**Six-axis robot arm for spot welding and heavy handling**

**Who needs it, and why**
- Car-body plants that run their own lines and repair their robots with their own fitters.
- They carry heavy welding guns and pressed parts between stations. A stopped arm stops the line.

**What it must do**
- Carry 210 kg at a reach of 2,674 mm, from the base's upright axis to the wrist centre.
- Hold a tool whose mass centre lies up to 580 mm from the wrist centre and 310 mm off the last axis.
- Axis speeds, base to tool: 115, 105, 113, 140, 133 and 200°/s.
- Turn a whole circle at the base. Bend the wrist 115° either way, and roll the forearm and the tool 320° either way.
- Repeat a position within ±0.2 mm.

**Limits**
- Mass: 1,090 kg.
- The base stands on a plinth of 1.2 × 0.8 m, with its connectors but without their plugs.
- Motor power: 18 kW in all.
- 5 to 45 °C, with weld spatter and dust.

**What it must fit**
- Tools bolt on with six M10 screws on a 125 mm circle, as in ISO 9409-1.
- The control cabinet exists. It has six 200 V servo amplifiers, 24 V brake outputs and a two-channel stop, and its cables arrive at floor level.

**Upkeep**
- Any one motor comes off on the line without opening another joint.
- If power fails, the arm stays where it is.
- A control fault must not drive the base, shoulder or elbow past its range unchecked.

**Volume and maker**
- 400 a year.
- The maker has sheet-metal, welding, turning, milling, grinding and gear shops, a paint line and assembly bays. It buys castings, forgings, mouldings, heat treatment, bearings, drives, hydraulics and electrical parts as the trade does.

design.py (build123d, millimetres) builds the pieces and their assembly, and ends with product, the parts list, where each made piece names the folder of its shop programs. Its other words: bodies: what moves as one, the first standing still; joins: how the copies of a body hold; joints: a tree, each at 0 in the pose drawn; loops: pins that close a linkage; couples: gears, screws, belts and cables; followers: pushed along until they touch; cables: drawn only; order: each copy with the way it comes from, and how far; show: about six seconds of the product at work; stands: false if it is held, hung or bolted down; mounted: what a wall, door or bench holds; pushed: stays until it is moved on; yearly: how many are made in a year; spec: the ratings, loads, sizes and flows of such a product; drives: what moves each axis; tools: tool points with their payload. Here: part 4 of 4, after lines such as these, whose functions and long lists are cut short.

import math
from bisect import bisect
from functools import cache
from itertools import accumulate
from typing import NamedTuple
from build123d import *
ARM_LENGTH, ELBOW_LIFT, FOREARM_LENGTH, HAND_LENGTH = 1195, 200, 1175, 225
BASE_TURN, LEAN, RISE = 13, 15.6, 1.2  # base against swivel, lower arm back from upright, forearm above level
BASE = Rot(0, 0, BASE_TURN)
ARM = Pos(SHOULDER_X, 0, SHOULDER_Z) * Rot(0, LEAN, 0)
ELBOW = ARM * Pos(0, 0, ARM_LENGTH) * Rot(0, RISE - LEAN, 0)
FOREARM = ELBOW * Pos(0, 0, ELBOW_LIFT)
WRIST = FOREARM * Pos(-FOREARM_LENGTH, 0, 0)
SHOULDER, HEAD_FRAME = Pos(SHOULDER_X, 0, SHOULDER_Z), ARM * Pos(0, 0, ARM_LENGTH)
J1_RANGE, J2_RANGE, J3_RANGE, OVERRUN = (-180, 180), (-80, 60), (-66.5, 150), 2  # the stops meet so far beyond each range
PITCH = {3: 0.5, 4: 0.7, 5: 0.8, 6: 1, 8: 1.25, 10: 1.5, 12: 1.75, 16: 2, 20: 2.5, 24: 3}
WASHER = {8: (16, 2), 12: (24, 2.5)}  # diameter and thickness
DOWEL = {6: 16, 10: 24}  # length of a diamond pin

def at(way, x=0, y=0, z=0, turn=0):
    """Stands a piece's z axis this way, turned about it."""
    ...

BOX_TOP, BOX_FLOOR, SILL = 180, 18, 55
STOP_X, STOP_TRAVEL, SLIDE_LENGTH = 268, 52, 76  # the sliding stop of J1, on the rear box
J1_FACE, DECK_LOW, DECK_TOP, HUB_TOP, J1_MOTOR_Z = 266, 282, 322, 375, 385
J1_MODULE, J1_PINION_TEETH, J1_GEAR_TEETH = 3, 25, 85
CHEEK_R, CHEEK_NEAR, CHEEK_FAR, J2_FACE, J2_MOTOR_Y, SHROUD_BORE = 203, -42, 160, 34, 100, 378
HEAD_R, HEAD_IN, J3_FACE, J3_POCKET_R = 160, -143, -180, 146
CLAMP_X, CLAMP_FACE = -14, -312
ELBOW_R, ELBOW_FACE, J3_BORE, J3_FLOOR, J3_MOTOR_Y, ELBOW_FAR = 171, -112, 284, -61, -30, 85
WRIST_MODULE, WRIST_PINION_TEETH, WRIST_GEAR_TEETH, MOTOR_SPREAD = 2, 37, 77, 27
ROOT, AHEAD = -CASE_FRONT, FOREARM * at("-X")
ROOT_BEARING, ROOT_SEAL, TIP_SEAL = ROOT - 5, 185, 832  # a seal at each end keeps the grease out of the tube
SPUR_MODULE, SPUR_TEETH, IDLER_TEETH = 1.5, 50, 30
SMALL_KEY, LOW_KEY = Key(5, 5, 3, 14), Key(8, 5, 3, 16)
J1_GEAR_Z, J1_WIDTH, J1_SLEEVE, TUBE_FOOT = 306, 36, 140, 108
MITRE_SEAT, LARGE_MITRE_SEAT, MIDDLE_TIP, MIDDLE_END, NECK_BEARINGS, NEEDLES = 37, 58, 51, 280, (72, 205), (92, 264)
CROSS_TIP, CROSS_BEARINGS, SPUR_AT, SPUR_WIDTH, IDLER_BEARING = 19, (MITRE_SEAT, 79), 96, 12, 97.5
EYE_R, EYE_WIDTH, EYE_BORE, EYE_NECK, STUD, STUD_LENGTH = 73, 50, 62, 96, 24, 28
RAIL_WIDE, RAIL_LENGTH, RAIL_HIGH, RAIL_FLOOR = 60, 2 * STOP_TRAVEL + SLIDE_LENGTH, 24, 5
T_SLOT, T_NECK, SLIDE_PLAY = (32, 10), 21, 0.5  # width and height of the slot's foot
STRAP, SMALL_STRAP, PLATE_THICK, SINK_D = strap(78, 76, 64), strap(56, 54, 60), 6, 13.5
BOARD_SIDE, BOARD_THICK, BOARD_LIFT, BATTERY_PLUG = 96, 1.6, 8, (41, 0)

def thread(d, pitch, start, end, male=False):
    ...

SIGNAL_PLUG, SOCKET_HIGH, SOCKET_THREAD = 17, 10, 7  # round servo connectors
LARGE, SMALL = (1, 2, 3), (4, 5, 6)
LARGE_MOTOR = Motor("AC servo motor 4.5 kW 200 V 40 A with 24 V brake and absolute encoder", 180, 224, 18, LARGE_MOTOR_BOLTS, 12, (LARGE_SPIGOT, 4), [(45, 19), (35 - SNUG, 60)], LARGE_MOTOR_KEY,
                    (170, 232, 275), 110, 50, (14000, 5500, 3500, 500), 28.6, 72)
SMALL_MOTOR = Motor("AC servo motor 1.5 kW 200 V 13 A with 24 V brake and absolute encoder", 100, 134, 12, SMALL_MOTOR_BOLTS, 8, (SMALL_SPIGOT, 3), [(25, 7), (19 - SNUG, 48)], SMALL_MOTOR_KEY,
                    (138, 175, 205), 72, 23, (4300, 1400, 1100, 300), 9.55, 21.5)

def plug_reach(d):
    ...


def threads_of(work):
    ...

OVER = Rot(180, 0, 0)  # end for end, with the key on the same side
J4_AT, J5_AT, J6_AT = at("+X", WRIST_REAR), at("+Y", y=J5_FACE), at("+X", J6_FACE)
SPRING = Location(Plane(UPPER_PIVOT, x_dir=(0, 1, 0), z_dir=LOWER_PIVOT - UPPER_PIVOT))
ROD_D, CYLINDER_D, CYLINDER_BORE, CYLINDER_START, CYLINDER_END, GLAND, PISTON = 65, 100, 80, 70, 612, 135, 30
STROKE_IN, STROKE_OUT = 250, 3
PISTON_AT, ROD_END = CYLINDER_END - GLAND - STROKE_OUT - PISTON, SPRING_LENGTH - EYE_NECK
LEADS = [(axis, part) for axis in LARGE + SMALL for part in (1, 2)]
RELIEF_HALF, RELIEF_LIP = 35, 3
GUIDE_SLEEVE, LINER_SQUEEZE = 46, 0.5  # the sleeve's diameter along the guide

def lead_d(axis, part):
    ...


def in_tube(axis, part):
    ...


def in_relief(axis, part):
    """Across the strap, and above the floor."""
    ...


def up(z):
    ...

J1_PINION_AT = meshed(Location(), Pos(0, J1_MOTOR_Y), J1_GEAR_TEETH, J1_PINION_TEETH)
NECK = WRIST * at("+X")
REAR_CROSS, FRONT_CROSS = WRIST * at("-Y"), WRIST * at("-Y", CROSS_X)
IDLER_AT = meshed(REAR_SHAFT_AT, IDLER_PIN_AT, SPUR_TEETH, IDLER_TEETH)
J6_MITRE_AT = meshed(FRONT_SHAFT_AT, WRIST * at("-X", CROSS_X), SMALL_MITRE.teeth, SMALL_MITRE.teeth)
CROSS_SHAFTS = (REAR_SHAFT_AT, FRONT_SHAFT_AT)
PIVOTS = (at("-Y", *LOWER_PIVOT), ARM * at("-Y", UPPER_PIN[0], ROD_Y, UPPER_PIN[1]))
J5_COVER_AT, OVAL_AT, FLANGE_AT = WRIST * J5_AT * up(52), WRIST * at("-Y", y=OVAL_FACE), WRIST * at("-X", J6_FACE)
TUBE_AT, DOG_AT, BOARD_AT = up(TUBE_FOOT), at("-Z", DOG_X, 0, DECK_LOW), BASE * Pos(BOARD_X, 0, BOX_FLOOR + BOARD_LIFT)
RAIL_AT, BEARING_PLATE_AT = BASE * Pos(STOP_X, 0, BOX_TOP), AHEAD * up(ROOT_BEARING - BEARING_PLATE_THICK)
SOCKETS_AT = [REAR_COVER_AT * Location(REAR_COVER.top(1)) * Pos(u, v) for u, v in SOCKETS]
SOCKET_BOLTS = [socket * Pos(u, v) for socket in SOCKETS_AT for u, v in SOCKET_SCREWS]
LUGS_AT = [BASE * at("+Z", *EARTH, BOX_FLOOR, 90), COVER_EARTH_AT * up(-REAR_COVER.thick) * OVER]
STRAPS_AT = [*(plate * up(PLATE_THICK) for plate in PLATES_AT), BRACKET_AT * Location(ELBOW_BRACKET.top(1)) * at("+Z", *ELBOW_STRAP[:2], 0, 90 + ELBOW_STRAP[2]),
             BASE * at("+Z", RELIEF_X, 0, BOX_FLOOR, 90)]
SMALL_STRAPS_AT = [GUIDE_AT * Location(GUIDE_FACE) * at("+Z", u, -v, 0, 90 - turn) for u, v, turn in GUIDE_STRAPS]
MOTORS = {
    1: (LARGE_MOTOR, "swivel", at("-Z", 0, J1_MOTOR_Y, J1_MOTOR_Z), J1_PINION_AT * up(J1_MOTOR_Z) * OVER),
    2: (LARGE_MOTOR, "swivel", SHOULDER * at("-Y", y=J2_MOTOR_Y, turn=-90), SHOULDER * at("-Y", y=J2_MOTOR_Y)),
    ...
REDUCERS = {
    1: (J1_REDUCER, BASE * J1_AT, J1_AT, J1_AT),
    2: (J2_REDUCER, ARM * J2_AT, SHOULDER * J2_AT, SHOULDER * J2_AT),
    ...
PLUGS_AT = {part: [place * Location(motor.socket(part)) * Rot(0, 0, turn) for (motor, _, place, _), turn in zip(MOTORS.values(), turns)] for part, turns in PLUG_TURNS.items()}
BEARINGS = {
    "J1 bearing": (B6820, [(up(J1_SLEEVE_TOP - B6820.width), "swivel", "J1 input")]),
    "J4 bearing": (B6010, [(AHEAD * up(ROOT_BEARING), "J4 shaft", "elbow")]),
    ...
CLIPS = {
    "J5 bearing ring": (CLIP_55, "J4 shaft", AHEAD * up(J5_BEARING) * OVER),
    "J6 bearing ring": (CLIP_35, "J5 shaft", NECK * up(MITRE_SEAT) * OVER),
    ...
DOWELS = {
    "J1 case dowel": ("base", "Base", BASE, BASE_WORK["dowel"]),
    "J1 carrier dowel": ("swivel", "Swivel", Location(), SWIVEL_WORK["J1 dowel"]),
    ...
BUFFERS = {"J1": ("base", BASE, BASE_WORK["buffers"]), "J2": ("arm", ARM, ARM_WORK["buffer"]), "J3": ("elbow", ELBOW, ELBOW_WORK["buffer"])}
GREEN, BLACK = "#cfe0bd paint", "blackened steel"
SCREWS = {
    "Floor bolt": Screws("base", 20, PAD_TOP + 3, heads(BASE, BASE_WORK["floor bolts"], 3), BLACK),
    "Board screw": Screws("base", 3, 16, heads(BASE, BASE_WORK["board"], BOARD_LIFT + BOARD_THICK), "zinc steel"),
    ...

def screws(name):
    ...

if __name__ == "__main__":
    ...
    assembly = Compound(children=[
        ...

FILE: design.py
        *screws("J6 plug"),  # J6 plug
        *screws("Flange bolt"),  # Flange bolt
    ])


# ================================================================ the product
IRON, CAST_ALLOY, GEAR_STEEL, ALLOY_STEEL, C45, SHEET = "ductile iron", "aluminium A356", "case-hardening steel 16MnCr5", "alloy steel 42CrMo4", "steel C45", "mild steel S235"
MADE = {
    (IRON, GREEN): ["Base", "Swivel", "Lower arm", "Elbow housing", "J4 housing", "Wrist body", "Tilting housing"],
    (CAST_ALLOY, GREEN): ["Forearm tube", "J5 cover"],
    ("aluminium 6061-T6", GREEN): ["Oval cover", "Eye shield"],
    (IRON, "#57504a paint"): ["Rod eye"],
    (GEAR_STEEL, "steel"): ["J1 gear", "J1 pinion", "J4 pinion", "J5 pinion", "J4 gear", "J5 gear", "Spur gear", "Idler gear", "Small mitre gear", "Large mitre gear", "Neck mitre gear"],
    (ALLOY_STEEL, BLACK): ["Balancer pin", "Tool flange", "Stop slide"],
    (ALLOY_STEEL, "steel"): ["J4 shaft", "J5 shaft", "J6 shaft", "Middle shaft", "Cross shaft", "Idler pin"],
    (C45, "steel"): ["J6 coupling", "Neck cartridge", "Rear cartridge", "Front cartridge"],
    (C45, BLACK): ["J1 stop", "Stop rail", "Cable tube"],
    (SHEET, BLACK): ["Bearing plate"],
    (SHEET, GREEN): ["Front cover", "Rear cover", "Harness guide"],
    (SHEET, "black paint"): ["Elbow bracket", "Harness strap", "Small strap", "Lower clamp plate", "Upper clamp plate"],
    ("FR4", "green"): ["Battery board"],
}
GAS_SPRING, PIVOT_BEARING = "nitrogen gas spring 27 to 42 kN, stroke 253, charged to 8 MPa", "roller bearing 35 x 62 x 50 with a 64 wide inner ring"


def bought(name, finish="steel", grams=0, threads=(), material="steel"):
    return {"bought": name, "finish": finish, "material": material, **({"grams": grams} if grams else {}), **({"threads": list(threads)} if threads else {})}


def motor_pieces(size, motor):
    sockets = ((), (), [motor.socket_thread(1)], [motor.socket_thread(2)])
    finishes = ("black paint", "steel", "black paint", "black plastic")
    return {f"{size} {part}": bought(motor.name, *rest) for part, *rest in zip(("stator", "rotor", "brake", "encoder"), finishes, motor.grams, sockets)}


def reducer_pieces(axis):
    unit = REDUCERS[axis][0]
    parts = zip(("case", "carrier", "input"), (GREEN, GREEN, "steel"), unit.grams, (threads_of(unit.case_work), threads_of(unit.carrier_work), ()))
    name = f"{unit.name}, ratio {unit.ratio}, {2.5 * unit.torque:g} N m ({unit.torque} mean), tilting moment {unit.moment} N m"
    return {f"J{axis} {part}": bought(name, *rest) for part, *rest in parts}


def screw_piece(kind):
    if kind.standard != "SEMS":
        return {"bought": f"{kind.standard} M{kind.d}x{kind.length} thread lock", "finish": kind.finish}
    shank = thread(kind.d, PITCH[kind.d], (0, 0, 0), (0, 0, WASHER[kind.d][1] - kind.length), True)
    return bought(f"socket cap screw M{kind.d}x{kind.length} with captive hardened washer, class 12.9, thread lock", kind.finish, threads=[shank])


PIECES = {
    **{name: {"folder": name.lower().replace(" ", "_"), "material": material, "finish": finish} for (material, finish), names in MADE.items() for name in names},
    **motor_pieces("Large", LARGE_MOTOR),
    **motor_pieces("Small", SMALL_MOTOR),
    **{name: piece for axis in REDUCERS for name, piece in reducer_pieces(axis).items()},
    **{f"{name} {part}": bought(size.name, grams=share * size.grams) for name, (size, _) in BEARINGS.items() for part, share in (("inner", 0.4), ("outer", 0.6))},
    **{name: screw_piece(kind) for name, kind in SCREWS.items()},
    **{name: bought(f"hardened diamond dowel pin {holes.d} x {DOWEL[holes.d]}, shank s6") for name, (*_, holes) in DOWELS.items()},
    **{name: {**bought(size.name, BLACK, material="spring steel"), "flexible": True} for name, (size, *_) in CLIPS.items()},
    **{name: bought(f"keyed servo plug M{d}, {kind}", "black plastic", grams, [thread(d, 1, (0, 0, 1 - SOCKET_THREAD), (0, 0, 0))], "zinc")
       for name, d, kind, grams in (("Large power plug", LARGE_MOTOR.plug, "630 V 110 A", 380), ("Small power plug", SMALL_MOTOR.plug, "630 V 30 A", 90), ("Signal plug", SIGNAL_PLUG, "12 poles", 45))},
    **{name: bought(f"parallel key DIN 6885 {key.width} x {key.height} x {key.length}") for name, key in (("Low key", LOW_KEY), ("Small key", SMALL_KEY))},
    "Gas cylinder": bought(GAS_SPRING, "black paint", 18000),
    "Gas rod": bought(GAS_SPRING, "chrome", 9500, [thread(STUD, PITCH[STUD], (0, 0, ROD_END), (0, 0, ROD_END + STUD_LENGTH), True)]),
    "Pivot bearing inner": bought(PIVOT_BEARING, grams=290),
    "Pivot bearing outer": bought(PIVOT_BEARING, grams=520),
    "Needle bearing": bought("sealed drawn-cup needle bearing HK1516 15 x 21 x 16", grams=15),
    "Large shim": bought("slotted shim ring 30 x 37, chosen from 0.3 to 0.7 thick"),
    "Small shim": bought("slotted shim ring 15 x 20, chosen from 0.3 to 0.7 thick"),
    "Stop buffer": bought("stop buffer 50 x 28, urethane on a steel core for M16", "black rubber", 230),
    "Forearm seal": bought("lip seal 55 x 72 x 8", "black rubber", 30, material="rubber NBR"),
    "Fork seal": bought("lip seal 80 x 95 x 8", "black rubber", 40, material="rubber NBR"),
    "Tube seal": {"bought": "ORING 95x3"},
    "Floor bolt": bought("floor anchor bolt M20 with socket head, class 12.9", BLACK),
    "Floor washer": {"bought": "ISO7089 M20", "finish": BLACK},
    "Spacer": bought("spacer sleeve 3.2 x 6 x 8", "brass", material="brass C360"),
    "Socket nut": {"bought": "ISO10511 M4", "finish": "zinc steel"},
    "Earth nut": {"bought": "ISO7040 M6", "finish": "zinc steel"},
    "Earth lug": bought("serrated ring terminal M6 for 6 mm2", "zinc steel", material="copper"),
    "Relief block": bought("split cable clamp insert for 12 leads", "black rubber", material="rubber NBR"),
    "Strap liner": bought(f"split cable clamp insert for one sleeve of {GUIDE_SLEEVE}", "black rubber", material="rubber NBR"),
    "Tube grommet": bought("ring grommet for bore 86", "black rubber", material="rubber NBR"),
    "Base socket": bought("coded bulkhead connector size 24 B, 690 V, 6 poles of 100 A and 6 of 16 A", "grey paint", 520, material="aluminium A380"),
    "Signal socket": bought("bulkhead connector size 24 B, 250 V, 108 poles of 10 A", "grey paint", 420, material="aluminium A380"),
}


def one(*names):
    return [name if name[-1].isdigit() and "-" in name else f"{name}-1" for name in names]


def each(name, count=0):
    return [f"{name}-{k + 1}" for k in range(count or len(SCREWS[name].places if name in SCREWS else DOWELS[name][3].spots))]


def motor_copies(axis):
    size, k = ("Large", axis) if axis in LARGE else ("Small", axis - 3)
    return [f"{size} {part}-{k}" for part in ("stator", "rotor", "brake", "encoder")]


def plug_copy(axis, part):
    return f"Signal plug-{axis}" if part == 2 else motor_copies(axis)[0].replace("stator", "power plug")


def reducer_copies(axis):
    return one(*(f"J{axis} {part}" for part in ("case", "carrier", "input")))


def bearing(name, k=1):
    return [f"{name} inner-{k}", f"{name} outer-{k}"]


BODIES = {
    "base": one("Base", "J1 case", "Front cover", "Rear cover", "Battery board", "Stop rail") + each("Stop buffer", 2),
    "J1 slide": one("Stop slide"),
    "swivel": one("Swivel", "J1 carrier", "J2 carrier", "J1 stop", "Cable tube", "Tube seal", "Harness guide", "Balancer pin", "Pivot bearing inner") + each("Tube grommet", 2) + each("Small strap", 2) + each("Strap liner", 2) + each("Eye shield", 2),
    "arm": one("Lower arm", "J2 case", "J3 carrier", "Lower clamp plate", "Upper clamp plate", "Balancer pin-2", "Pivot bearing inner-2", "Stop buffer-3") + each("Harness strap", 2),
    "elbow": one("Elbow housing", "J3 case", "Elbow bracket", "Harness strap-3", "Stop buffer-4", "Forearm tube", "Bearing plate", "J4 housing", "J4 case") + each("Forearm seal", 2),
    "wrist": one("Wrist body", "J4 carrier", "J5 carrier", "Neck cartridge", "Rear cartridge"),
    "hand": one("Tilting housing", "J5 case", "J6 case", "Front cartridge", "Fork seal", "Idler pin", "J5 cover", "Oval cover"),
    "flange": one("Tool flange", "J6 carrier"),
    "cylinder": one("Gas cylinder", "Pivot bearing outer-2"),
    "rod": one("Gas rod", "Rod eye", "Pivot bearing outer"),
    "J1 input": one("J1 input", "J1 gear"),
    "J1 rotor": one("Large rotor-1", "J1 pinion"),
    "J2 rotor": one("Large rotor-2", "J2 input"),
    "J3 rotor": one("Large rotor-3", "J3 input"),
    "J4 shaft": one("J4 shaft", "J4 gear", "J4 input", "Low key-1"),
    "J4 rotor": one("Small rotor-1", "J4 pinion"),
    "J5 input": one("J5 input", "Large mitre gear", "Large shim-2"),
    "J5 shaft": one("J5 shaft", "J5 gear", "Middle shaft", "Neck mitre gear", "Large shim-1", "Low key-2", "Low key-3") + each("Needle bearing", 2),
    "J5 rotor": one("Small rotor-2", "J5 pinion"),
    "J6 input": one("J6 input", "Small mitre gear-4", "Small shim-4"),
    "front cross": one("Cross shaft-2", "Small mitre gear-3", "Small shim-3", "Spur gear-2", "Small key-4", "Small key-5"),
    "idler": one("Idler gear"),
    "rear cross": one("Cross shaft-1", "Small mitre gear-2", "Small shim-2", "Spur gear-1", "Small key-2", "Small key-3"),
    "J6 rotor": one("Small rotor-3", "J6 coupling", "J6 shaft", "Small mitre gear-1", "Small shim-1", "Small key-1"),
}
for name, (body, *_) in DOWELS.items():
    BODIES[body] += each(name)
for name, (_, body, _) in CLIPS.items():
    BODIES[body] += one(name)
for name, kind in SCREWS.items():
    BODIES[kind.body] += each(name)
for axis, (_, body, *_) in MOTORS.items():
    BODIES[body] += [copy for copy in motor_copies(axis) if "rotor" not in copy] + [plug_copy(axis, 1), plug_copy(axis, 2)]
for name, (_, copies) in BEARINGS.items():
    for k, (_, *bodies) in enumerate(copies):
        for body, copy in zip(bodies, bearing(name, k + 1)):
            BODIES[body].append(copy)

# Flanges and covers that close a grease room go on with liquid gasket.
PRESSED = [
    ("J1 gear", "J1 input"), ("J1 bearing outer", "J1 input"), ("Tube grommet-1", "Cable tube"), ("Tube grommet-2", "Cable tube"),
    *((copy, holder) for name, (_, holder, *_) in DOWELS.items() for copy in each(name)),
    ("Pivot bearing outer-1", "Rod eye"), ("Pivot bearing outer-2", "Gas cylinder"), ("Eye shield-1", "Pivot bearing inner"), ("Eye shield-2", "Pivot bearing inner"),
    ("J4 gear", "J4 shaft"), ("J4 bearing inner", "J4 shaft"), ("J4 bearing outer", "Forearm tube"), ("Forearm seal-1", "Forearm tube"), ("Forearm seal-2", "Forearm tube"),
    ("J5 gear", "J5 shaft"), ("J5 bearing inner", "J5 shaft"), ("J5 bearing outer", "J4 gear"), ("Needle bearing-1", "Middle shaft"), ("Needle bearing-2", "Middle shaft"),
    ("Neck mitre gear", "Middle shaft"), ("Large mitre gear", "J5 input"), ("Small mitre gear-1", "J6 shaft"), ("Small mitre gear-4", "J6 input"),
    *((f"Neck bearing {part}-{k}", seat) for k in (1, 2) for part, seat in (("inner", "Middle shaft"), ("outer", "Neck cartridge"))),
    *((f"Cross bearing inner-{k}", f"Cross shaft-{(k + 1) // 2}") for k in (1, 2, 3, 4)),
    *((f"Cross bearing outer-{k}", "Rear cartridge" if k < 3 else "Front cartridge") for k in (1, 2, 3, 4)),
    *((f"Small mitre gear-{k + 1}", f"Cross shaft-{k}") for k in (1, 2)),
    ("Idler pin", "Tilting housing"), ("Idler bearing inner", "Idler pin"), ("Idler bearing outer", "Idler gear"),
    ("Fork bearing inner", "Rear cartridge"), ("Fork seal", "Tilting housing"),
    ("Relief block", "Harness strap-4"),  # the strap's screws squeeze it against the box's floor
    *zip(each("Strap liner", 2), each("Small strap", 2)),
]


def point(frame, x=0, y=0, z=0):
    return [round(v, 3) for v in (frame * Pos(x, y, z)).position]


def way(frame, x=0, y=0, z=1):
    return [round(v, 6) for v in (frame * Pos(x, y, z)).position - frame.position]


def hinge(name, fixed, moves, frame, *span):
    return {"name": name, "type": "hinge", "on": fixed, "moves": moves, "at": point(frame), "axis": way(frame), **({"range": list(span)} if span else {})}


def idle(body, fixed, frame):
    return hinge(body, fixed, body, frame)


# The controller ends each range; the buffers of J1, J2 and J3 meet just beyond.
J3_POSE = RISE - LEAN
JOINTS = [
    hinge("J1", "base", "swivel", up(J1_FACE), *(end + BASE_TURN for end in J1_RANGE)),
    hinge("J2", "swivel", "arm", SHOULDER * at("+Y"), *(end - LEAN for end in J2_RANGE)),
    hinge("J3", "arm", "elbow", ELBOW * at("+Y", y=J3_FACE), *(end - J3_POSE for end in J3_RANGE)),
    hinge("J4", "elbow", "wrist", WRIST * J4_AT, -360, 360),
    hinge("J5", "wrist", "hand", WRIST * J5_AT, -130, 130),
    hinge("J6", "hand", "flange", FLANGE_AT, -360, 360),
    hinge("balancer", "arm", "cylinder", PIVOTS[1]),
    {"name": "stroke", "type": "slide", "on": "cylinder", "moves": "rod", "at": point(SPRING, z=CYLINDER_END - GLAND / 2), "axis": way(SPRING), "range": [-STROKE_IN, STROKE_OUT]},
    {"name": "J1 slide", "type": "slide", "on": "base", "moves": "J1 slide", "at": point(RAIL_AT, z=RAIL_FLOOR + T_SLOT[1] / 2), "axis": way(BASE, 0, 1, 0), "range": [-STOP_TRAVEL, STOP_TRAVEL]},
    idle("J1 input", "swivel", up(J1_GEAR_Z)),
    idle("J1 rotor", "swivel", J1_PINION_AT * up(J1_MOTOR_Z)),
    idle("J2 rotor", "swivel", SHOULDER * at("+Y", y=J2_MOTOR_Y)),
    idle("J3 rotor", "elbow", ELBOW * at("+Y", y=J3_MOTOR_Y)),
    idle("J4 shaft", "elbow", AHEAD * up(ROOT_BEARING) * OVER),
    idle("J4 rotor", "elbow", MOTORS[4][3] * OVER),
    idle("J5 input", "wrist", WRIST * J5_AT),
    idle("J5 shaft", "wrist", NECK * up(NECK_BEARINGS[0])),
    idle("J5 rotor", "elbow", MOTORS[5][3] * OVER),
    idle("J6 input", "hand", J6_MITRE_AT * up(MITRE_SEAT)),
    idle("front cross", "hand", FRONT_CROSS * up(MITRE_SEAT)),
    idle("idler", "hand", IDLER_AT * up(SPUR_AT)),
    idle("rear cross", "wrist", REAR_CROSS * up(MITRE_SEAT)),
    idle("J6 rotor", "wrist", MOTORS[6][3] * OVER),
]


def geared(follows, drive, ratio, *between):
    return {"follows": follows, "drive": drive, "ratio": ratio, "between": one(*between)}


def reduced(follows, axis, output):
    return {**geared(follows, f"J{axis}", REDUCERS[axis][0].ratio * (-1 if output == "case" else 1), f"J{axis} input", f"J{axis} {output}"), "unit": True}


# The wrist's shafts run one inside the other: the controller turns the J5 motor with J4, and the J6 motor with J4 and J5.
J1_STEP, WRIST_STEP = J1_GEAR_TEETH / J1_PINION_TEETH, WRIST_GEAR_TEETH / WRIST_PINION_TEETH
COUPLES = [
    reduced("J1 input", 1, "carrier"),
    geared("J1 rotor", "J1 input", -J1_STEP, "J1 pinion", "J1 gear"),
    reduced("J2 rotor", 2, "case"),
    reduced("J3 rotor", 3, "case"),
    reduced("J4 shaft", 4, "carrier"),
    geared("J4 rotor", "J4 shaft", -WRIST_STEP, "J4 pinion", "J4 gear"),
    reduced("J5 input", 5, "case"),
    geared("J5 shaft", "J5 input", -1, "Neck mitre gear", "Large mitre gear"),
    geared("J5 rotor", "J5 shaft", -WRIST_STEP, "J5 pinion", "J5 gear"),
    reduced("J6 input", 6, "carrier"),
    geared("front cross", "J6 input", -1, "Small mitre gear-3", "Small mitre gear-4"),
    geared("idler", "front cross", -SPUR_TEETH / IDLER_TEETH, "Idler gear", "Spur gear-2"),
    geared("rear cross", "idler", -IDLER_TEETH / SPUR_TEETH, "Spur gear-1", "Idler gear"),
    geared("J6 rotor", "rear cross", -1, "Small mitre gear-1", "Small mitre gear-2"),
]
EFFICIENCY = 0.85


def drive(axis, step, speed, **more):
    """What the motor gives through its gearing, and no more than the reducer bears."""
    motor, unit = MOTORS[axis][0], REDUCERS[axis][0]
    gain = step * unit.ratio * EFFICIENCY
    rated, peak = (min(torque * gain, 2.5 * unit.torque) for torque in (motor.rated, motor.peak))
    return {"joint": f"J{axis}", "by": motor_copies(axis)[:2], "rated": int(rated), "peak": int(peak), "speed": speed, "brake": True, **more}


# ---------------------------------------------------------------- order of assembly
def put(copies, come_from, travel):
    return {"put": one(copies) if isinstance(copies, str) else copies, "from": come_from, "travel": travel}


def group(name, come_from, travel, first, *steps):
    return [{"group": name, "steps": [{"put": one(first) if isinstance(first, str) else first}, *flat(steps)]}, put([f"@{name}"], come_from, travel)]


def flat(steps):
    return [step for item in steps for step in (item if isinstance(item, list) else [item])]


def drive_in(*names):
    """One step for the screws of each name that point the same way."""
    steps = {}
    for name in names:
        for copy, place in zip(each(name), SCREWS[name].places):
            steps.setdefault((name, *way(place)), put([], way(place), SCREWS[name].length + 150))["put"].append(copy)
    return list(steps.values())


def drive_in_beside(name, frame):
    """Screws that are brought in from both sides of a tube, and then driven along it."""
    kind = SCREWS[name]
    halves = {side: [copy for copy, place in zip(each(name), kind.places) if side * (frame.inverse() * place).position.Y > 0] for side in (1, -1)}
    return [{"put": copies, "path": [way(kind.places[0], z=kind.length + 3), way(frame, 0, 300 * side, 0)]} for side, copies in halves.items()]


def press_in(*names):
    """Dowels."""
    return [put(each(name), way(DOWELS[name][2] * Location(DOWELS[name][3].plane)), 40) for name in names]


def fit_buffer(joint, *copies):
    _, frame, holes = BUFFERS[joint]
    return [put([f"Stop buffer-{k}" for k in copies], way(frame * Location(holes.plane)), 60), *drive_in(f"{joint} buffer bolt")]


def fit_motor(axis, pinion=None):
    _, _, place, rotor_place = MOTORS[axis]
    back = way(place, z=-1)
    steps = group(f"J{axis} motor", back, 400, motor_copies(axis), put(pinion, way(place), 100), drive_in(f"J{axis} set screw")) if pinion else [put(motor_copies(axis), back, 400)]
    return steps + drive_in(f"J{axis} motor bolt")


def cross_cartridge(k, name):
    frame, shaft = CROSS_SHAFTS[k - 1], f"Cross shaft-{k}"
    return group(name.lower(), NEAR, 200, shaft, put(bearing("Cross bearing", 2 * k - 1), FAR, 60), put(name, NEAR, 120), put(bearing("Cross bearing", 2 * k), NEAR, 60), put(f"Small shim-{k + 1}", FAR, 40),
                 put([f"Small key-{2 * k}", f"Small key-{2 * k + 1}"], way(frame, 1, 0, 0), 40), put(f"Small mitre gear-{k + 1}", FAR, 60)) + drive_in(f"{name} screw")


UP, DOWN, NEAR, FAR, FORE, AFT = [0, 0, 1], [0, 0, -1], [0, -1, 0], [0, 1, 0], way(AHEAD), way(NECK)
ORDER = flat([
    {"put": one("Base")},
    put(each("Floor washer", 8), UP, 200), drive_in("Floor bolt"),
    press_in("J1 case dowel"), put(reducer_copies(1), UP, 300), drive_in("J1 case bolt", "J1 outlet plug"),
    group("slide", UP, 100, "Stop rail", put("Stop slide", way(BASE, 0, 1, 0), 150)), drive_in("Rail screw"), fit_buffer("J1", 1, 2),
    put("J1 gear", UP, 100), put(bearing("J1 bearing"), UP, 60),
    group("swivel", UP, 200, "Swivel", press_in("J1 carrier dowel", "J2 carrier dowel"), put("J1 stop", DOWN, 60), drive_in("Stop bolt")), drive_in("J1 carrier bolt", "J1 sunk bolt", "J1 plug"),
    group("tube", UP, 800, "Cable tube", {"put": one("Tube seal"), "in_place": "opened"}, put("Tube grommet-2", DOWN, 40)),  # the O-ring is stretched over the tube's end
    drive_in("Tube screw"), put("Tube grommet-1", UP, 60),
    fit_motor(1, "J1 pinion"),
    group("lower arm", NEAR, 600, "Lower arm", press_in("J2 case dowel", "J3 carrier dowel"), put(reducer_copies(2), FAR, 200), drive_in("J2 case bolt", "Arm plug"), fit_buffer("J2", 3),
          group("gas spring", way(SPRING), 1100, one("Gas cylinder", "Gas rod"), put(bearing("Pivot bearing", 2), NEAR, 100)), put("Balancer pin-2", NEAR, 160), drive_in("Upper pin screw")),
    drive_in("J2 carrier bolt"),
    group("eye", [-1, 0, 0], 300, "Rod eye", put(bearing("Pivot bearing"), NEAR, 100), put("Eye shield-1", NEAR, 40), put("Eye shield-2", FAR, 40))[0],
    {**put(["@eye"], [-1, 0, 0], 300), "aside": {"Gas rod-1": way(SPRING, z=-80)}},
    put("Balancer pin-1", NEAR, 200), drive_in("Lower pin screw"),
    fit_motor(2),
    group("elbow", FAR, 400, "Elbow housing", press_in("J3 case dowel", "Root dowel"), put(reducer_copies(3), NEAR, 200), drive_in("J3 case bolt", "Elbow plug", "Side screw"), fit_buffer("J3", 4)),
    drive_in("J3 small bolt", "J3 large bolt"), fit_motor(3),
    group("forearm", FORE, 300, "Forearm tube", put("Forearm seal-1", AFT, 100), put(bearing("J4 bearing"), AFT, 80), put("Bearing plate", AFT, 40), drive_in("Bearing plate screw"),
          put("J4 shaft", FORE, 800), put("Forearm seal-2", FORE, 150), put("Low key-1", FAR, 100), group("J4 wheel", AFT, 80, "J4 gear", put(bearing("J5 bearing"), AFT, 80), put("J5 bearing ring", AFT, 80)),
          put("J5 shaft", FORE, 900), {"put": ["Low key-2"], "path": [way(AHEAD, 6, 0, 0), way(AHEAD, z=-80)]}, put("J5 gear", AFT, 80), press_in("Tip dowel"), drive_in("J4 plug")),
    drive_in_beside("Root bolt", FOREARM),
    group("J4 head", FORE, 150, "J4 housing", press_in("J4 case dowel"), put(reducer_copies(4), AFT, 120), drive_in("J4 case bolt")), drive_in_beside("Tip bolt", FOREARM),
    # The wrist goes on before its motors, while each shaft turns freely and can find its spline.
    group("wrist", FORE, 1200, "Wrist body", press_in("J4 carrier dowel"), drive_in("Wrist plug"),
          group("neck", AFT, 300, "Middle shaft", put("Needle bearing-1", FORE, 80), put("Needle bearing-2", AFT, 40), put(bearing("Neck bearing", 1), FORE, 60), put("Neck cartridge", AFT, 260),
                put(bearing("Neck bearing", 2), AFT, 100), put("Middle shaft clip", AFT, 100), put("Large shim-1", FORE, 40), put("Low key-3", FAR, 60), put("Neck mitre gear", FORE, 60),
                group("inner shaft", FORE, 1100, "J6 shaft", put("J6 shaft clip", FORE, 60), put(bearing("J6 bearing"), FORE, 60), put("Small shim-1", FORE, 40), put("Small key-1", FAR, 30)),
                put("J6 bearing ring", FORE, 40), put("Small mitre gear-1", FORE, 40))),
    drive_in_beside("J4 carrier bolt", FOREARM),
    fit_motor(6, "J6 coupling"), fit_motor(4, "J4 pinion"), fit_motor(5, "J5 pinion"),
    group("fork", FORE, 300, "Tilting housing", press_in("J5 case dowel", "J6 case dowel"), put("Idler pin", NEAR, 80), drive_in("Gauge stud")),
    group("J5 reducer", FAR, 200, reducer_copies(5), press_in("J5 carrier dowel"), put("Large shim-2", NEAR, 60), put("Large mitre gear", NEAR, 60)), drive_in("J5 carrier bolt"), put("J5 cover", FAR, 60), drive_in("J5 case bolt", "J5 plug"),
    cross_cartridge(1, "Rear cartridge"), put("Fork seal", NEAR, 100), put(bearing("Fork bearing"), NEAR, 100), put("Fork bearing ring", NEAR, 100), cross_cartridge(2, "Front cartridge"),
    put(each("Spur gear", 2), NEAR, 60), put(one("Rear spur clip", "Front spur clip"), NEAR, 40), group("idler", NEAR, 60, "Idler gear", put(bearing("Idler bearing"), FAR, 40)), put("Idler clip", NEAR, 40),
    put("Oval cover", NEAR, 40), drive_in("Cover screw", "Cover plug"),
    group("J6 reducer", FORE, 150, reducer_copies(6), put("Small shim-4", AFT, 40), put("Small mitre gear-4", AFT, 40)), drive_in("J6 case bolt", "J6 plug"),
    group("flange", FORE, 40, "Tool flange", press_in("Flange dowel")), drive_in("Flange bolt"),
    group("guide", UP, 700, "Harness guide", put(each("Strap liner", 2), NEAR, 80), put(each("Small strap", 2), NEAR, 80), drive_in("Guide strap screw")), drive_in("Guide screw"),
    put(one("Lower clamp plate", "Upper clamp plate"), NEAR, 60), drive_in("Plate screw"), put(each("Harness strap", 2), NEAR, 60), drive_in("Arm strap screw"),
    put("Elbow bracket", way(ELBOW), 200), drive_in("Bracket screw"), put("Harness strap-3", way(STRAPS_AT[2]), 200), drive_in("Elbow strap screw"),
    [put(plug_copy(axis, part), way(PLUGS_AT[part][axis - 1]), 40) for axis, part in LEADS],
    put("Relief block", UP, 170), put("Harness strap-4", UP, 170), put("Earth lug", UP, 170), drive_in("Relief screw", "Earth screw"),
    put(each("Spacer", 4), UP, 170), put("Battery board", UP, 170), drive_in("Board screw"),
    put("Front cover", way(BASE, -1, 0, 0), 300),
    group("connector plate", way(BASE, 1, 0, 0), 300, "Rear cover", put(each("Base socket", 3) + one("Signal socket"), way(SOCKETS_AT[0]), 60), drive_in("Socket screw"), put(each("Socket nut", len(SOCKET_BOLTS)), way(LUGS_AT[1]), 40),
          drive_in("Cover earth screw"), put("Earth lug-2", way(LUGS_AT[1]), 40), put("Earth nut", way(LUGS_AT[1]), 40)),
    [{"put": each(name), "path": [[0, 0, 20], way(BASE, x, 0, 0)]} for name, x in (("Front lid screw", -400), ("Rear lid screw", 400))],
])

# ---------------------------------------------------------------- harness
# Supply: the cabinet (three-phase 200 V, 7 kVA) holds the six servo amplifiers, the 24 V and 5 V supplies and the two-channel stop circuit,
#   whose contactors cut the amplifiers' power and the brakes' 24 V, so that the spring brakes close. Its cables end at the four sockets on the base.
#   A 30 A breaker guards the mains, each amplifier trips on a short or an overload, and the 24 V and 5 V rails have their fuses there.
# Earth: 6 mm2 from the first socket's PE contact to screws of their own in the base and the rear cover; swivel and elbow are earthed through their motors' PE cores.
# Motor rail, 200 V from amplifiers 1 to 6: one power lead to each motor, U V W and PE. The three power sockets are coded, and serve J1 and J4, J2 and J5, J3 and J6.
#   J1, J2, J3: 4.5 kW, 40 A rated and 100 A for a second, 4 x 6 mm2. J4, J5, J6: 1.5 kW, 13 A rated and 30 A for a second, 4 x 1.5 mm2.
# Brake rail, 24 V 5 A from the cabinet's six brake outputs, on the power sockets' small poles: a pair of 0.75 mm2 in each power lead, 1 A (J1 to J3) or 0.5 A.
# Encoder rail, 5 V 1 A, signal socket: one signal lead from each encoder to its amplifier's input, with supply, serial and battery pairs.
# Battery rail, 3.6 V 0.1 mA: three cells on the battery board, one for two encoders, each behind a diode and a resistor, through the battery lead to the signal socket.
# Between the relief block and the first strap on the swivel the leads lie loose for 1.7 m, so that half a turn of J1 twists them by 105 degrees a metre.
SLEEVE, EARTH_WIRE = "#c9c7cd plastic", "#9bb52f plastic"


def stations(body, frame, *points, way=None):
    """Places on a cable's run; without a way, the cable finds its own direction there."""
    return [(body, (frame * Pos(*p)).position, way) for p in points]


def through_strap(body, frame, sheet):
    wide, high = -sheet.panels[0].corners[0][1], sheet.frames()[2].position.Z / 2
    return stations(body, frame, (0, -wide, high), (0, wide, high), way=frame.y_axis.direction)


def cable(d, finish, *runs):
    bodies, points, held = zip(*(station for run in runs for station in run))
    legs = [(b - a).normalized() / (b - a).length for a, b in zip(points, points[1:])]
    ways = [(a + b).normalized() if way is None else way for a, b, way in zip([legs[0], *legs], [*legs, legs[-1]], held)]
    return {"d": d, "finish": finish, "through": [[body, [round(v, 1) for v in p], [round(v, 3) for v in w]] for body, p, w in zip(bodies, points, ways)]}


WORLD = Location()
OVER_GUIDE = [*stations("swivel", WORLD, (8, -12, 500), (9, -60, 590), (52, -63, 642)), *through_strap("swivel", SMALL_STRAPS_AT[0], SMALL_STRAP), *through_strap("swivel", SMALL_STRAPS_AT[1], SMALL_STRAP),
              *stations("swivel", WORLD, (262, -77, 413), (255, -104, 399), (193, -170, 421))]
UP_THE_ARM = [*stations("swivel", WORLD, (138, -174, 441), (52, -176, 453), (-81, -244, 426), (-133, -301, 442)), *stations("arm", ARM, (120, -356, -110), (58, -358, 30), (8, -358, 179)),
              *through_strap("arm", STRAPS_AT[0], STRAP), *stations("arm", ARM, (CLAMP_X, -354, 675)), *through_strap("arm", STRAPS_AT[1], STRAP), *stations("arm", ARM, (43, -348, 1114), (64, -343, 1133)),
              *stations("elbow", ELBOW, (146, -317, 25), (129, -283, 118), (99, -271, 148), (-15, -241, 195)), *through_strap("elbow", STRAPS_AT[2], STRAP)]
OVER_ELBOW = stations("elbow", ELBOW, (-104, -120, 382), (-110, -66, 390), (-115, 0, 389), (-135, 100, 370), (-160, 156, 308), (-152, 178, 222))
# From the cable tube to the plugs of J1 and J2; from the sleeve over the elbow to the others.
BRANCHES = {
    (1, 1): stations("swivel", WORLD, (0, 32, 450)),
    (1, 2): stations("swivel", WORLD, (20, 32, 470), (58, 52, 570), (66, 78, 622)),
    (2, 1): stations("swivel", WORLD, (-42, 26, 450), (-86, 54, 470), (-102, 112, 472), (-103, 200, 470), (-140, 274, 495), (-172, 298, 560)),
    (2, 2): stations("swivel", WORLD, (-30, 36, 425), (-88, 58, 445), (-101, 110, 445), (-104, 200, 445), (-160, 305, 480), (-222, 350, 570)),
    (3, 1): OVER_ELBOW + stations("elbow", ELBOW, (-132, 174, 165), (-94, 172, 136)),
    (3, 2): OVER_ELBOW + stations("elbow", ELBOW, (-126, 202, 150), (-80, 220, 96)),
    (4, 1): OVER_ELBOW[:1] + stations("elbow", ELBOW, (-66, -112, 376), (-6, -122, 358), (34, -123, 312)),
    (4, 2): OVER_ELBOW[:1] + stations("elbow", ELBOW, (-70, -90, 376), (-4, -102, 370), (50, -109, 350), (108, -109, 348)),
    (5, 1): OVER_ELBOW[:3] + stations("elbow", ELBOW, (-92, 95, 364), (-42, 120, 338), (25, 123, 306)),
    (5, 2): OVER_ELBOW[:3] + stations("elbow", ELBOW, (-85, 70, 372), (0, 106, 352), (55, 109, 346), (108, 109, 348)),
    (6, 1): OVER_ELBOW[:3] + stations("elbow", ELBOW, (-104, 104, 362), (-62, 134, 296), (-16, 112, 222), (32, 78, 202)),
    (6, 2): OVER_ELBOW[:3] + stations("elbow", ELBOW, (-95, 108, 368), (-20, 138, 312), (50, 118, 262), (104, 74, 246)),
}

def lead(axis, part):
    """From its pins in a socket, in a loop that lets the rear cover come off, through the relief block, once round under the drum and up the cable tube, to its plug."""
    (u, v), (y, low) = in_tube(axis, part), in_relief(axis, part)
    socket, pin = ((axis - 1) % 3, 22 if axis in LARGE else -22) if part == 1 else (3, 12 * (axis - 3.5))
    start = (BASE.inverse() * SOCKETS_AT[socket] * Pos(0, pin)).position
    side = math.copysign(1, start.Y)
    pins = stations("base", SOCKETS_AT[socket], (0, pin, -20), (0, pin, -24))
    loop = stations("base", BASE, (425, start.Y + 17 * side, start.Z + 2), (408, start.Y + 62 * side, (start.Z + 150) / 2), (412, 218 * side, 152), (424, 276 * side, 96), (438, 218 * side, 40), (446, y + 66 * side, low + 14), (431, y + 17 * side, low + BOX_FLOOR))
    floor = stations("base", STRAPS_AT[3], *((y, along * RELIEF_HALF, low) for along in (-1.15, -0.8, 1, 1.3))) + stations("base", BASE, (240, y, low + BOX_FLOOR + 8))
    coil = stations("base", BASE, *((a + u, b + v, z + low / 3) for a, b, z in ((160, 52, 44), (70, 136, 34), (-62, 142, 28), (-150, 40, 26), (-118, -100, 26), (-10, -146, 26), (58, -108, 24), (52, -42, 26))))
    tube = stations("base", WORLD, (u, v, TUBE_FOOT + 4)) + stations("swivel", WORLD, *((u, v, HUB_TOP + z) for z in (-140, -14, 14)))
    inside = Vector(u, v, v) * 0.3
    trunk = [(body, p + inside, way) for body, p, way in OVER_GUIDE + UP_THE_ARM] if axis > 2 else []
    d = MOTORS[axis][0].socket_d(part)
    plug = stations(MOTORS[axis][1], PLUGS_AT[part][axis - 1], (plug_reach(d) + 8, 0, 3 + d / 2), (plug_reach(d), 0, 3 + d / 2))
    return cable(lead_d(axis, part), "black rubber", pins, loop, floor, coil, tube, trunk, BRANCHES[axis, part], plug)


CABLES = [
    cable(GUIDE_SLEEVE, SLEEVE, OVER_GUIDE, UP_THE_ARM[:1]),
    cable(72, SLEEVE, OVER_GUIDE[-1:], UP_THE_ARM),
    cable(44, SLEEVE, UP_THE_ARM[-2:], OVER_ELBOW),
    *(cable(48, "black plastic", stations("elbow", ELBOW, (x, y - 3, z), (x, y + 3, z))) for x, y, z in ((-114, -8, 389.5), (-116.5, 18, 388))),  # two ties round the sleeve
    *(lead(axis, part) for axis, part in LEADS),
    cable(5, EARTH_WIRE, stations("base", SOCKETS_AT[0], (6, -50, -20), (6, -52, -40)), stations("base", BASE, (430, -60, 130), (420, -20, 90)), stations("base", LUGS_AT[0], (130, 0, 24), (45, 0, 6), (22, 0, 3.2))),
    cable(5, EARTH_WIRE, stations("base", SOCKETS_AT[0], (-6, -50, -20), (-4, -56, -38)), stations("base", LUGS_AT[1], (30, -18, 40), (46, -4, 20), (36, 0, 6), (22, 0, 3.2))),
    cable(5, "black rubber", stations("base", BOARD_AT, (*BATTERY_PLUG, 9), (*BATTERY_PLUG, 20), (75, 0, 48)), stations("base", BASE, (-200, -30, 62), (0, -75, 60), (300, -62, 64), (400, -70, 62), (420, -150, 90), (415, -90, 130), (415, 0, 100)), stations("base", SOCKETS_AT[3], (10, -50, -44), (10, -50, -20))),
]

product = {
    "name": "Six-axis robot, 210 kg",
    "yearly": 400,
    "pieces": PIECES,
    "bodies": BODIES,
    "joins": [[*one(*pair), "press"] for pair in PRESSED],
    "joints": JOINTS,
    "loops": [{"between": ["rod", "swivel"], "at": point(PIVOTS[0]), "axis": FAR}],
    "couples": COUPLES,
    "followers": [{"joint": "J1 slide", "between": one("Stop slide", "J1 stop"), "pushed": True}],
    # The payload and the arm ask up to 10.6 kN m of J2. The gas spring gives 10 of these at full reach, and leaves the drive about 6 at worst.
    # It also tilts J2's bearings by up to 7.6 kN m there, so the controller eases J1's acceleration as the arm reaches out.
    "drives": [drive(1, J1_STEP, 115), drive(2, 1, 105), drive(3, 1, 113), drive(4, WRIST_STEP, 140), drive(5, WRIST_STEP, 133, **{"with": "J4"}), drive(6, 1, 200, **{"with": "J4"})],
    "tools": [{"on": "Tool flange-1", "at": point(WRIST, -HAND_LENGTH), "payload_kg": 210}],
    "cables": CABLES,
    "order": ORDER,
    "show": [
        {"move": {"J1": -50, "J2": -55, "J3": 10, "J5": -50}, "seconds": 1.5},
        {"move": {"J1": 10, "J2": -48, "J3": -5, "J4": 40, "J5": -40, "J6": 180}, "seconds": 1.5},
        {"move": {"J1": 60, "J2": -25, "J3": 35, "J4": -90, "J5": 85, "J6": -180}, "seconds": 1.5},
        {"move": {"J1": 0, "J2": 0, "J3": 0, "J4": 0, "J5": 0, "J6": 0}, "seconds": 1.5},
    ],
    "stands": False,
    "mounted": ["Base-1", *each("Floor bolt")],
    "spec": {"grams": 1090000, "volts": 200, "watts": 18000, "mates": [["Tool flange-1", "PCD 125"]],
             "loads": [{"on": "Tool flange-1", "newtons": 2060, "way": DOWN, "at": point(WRIST, -HAND_LENGTH)}]},
}
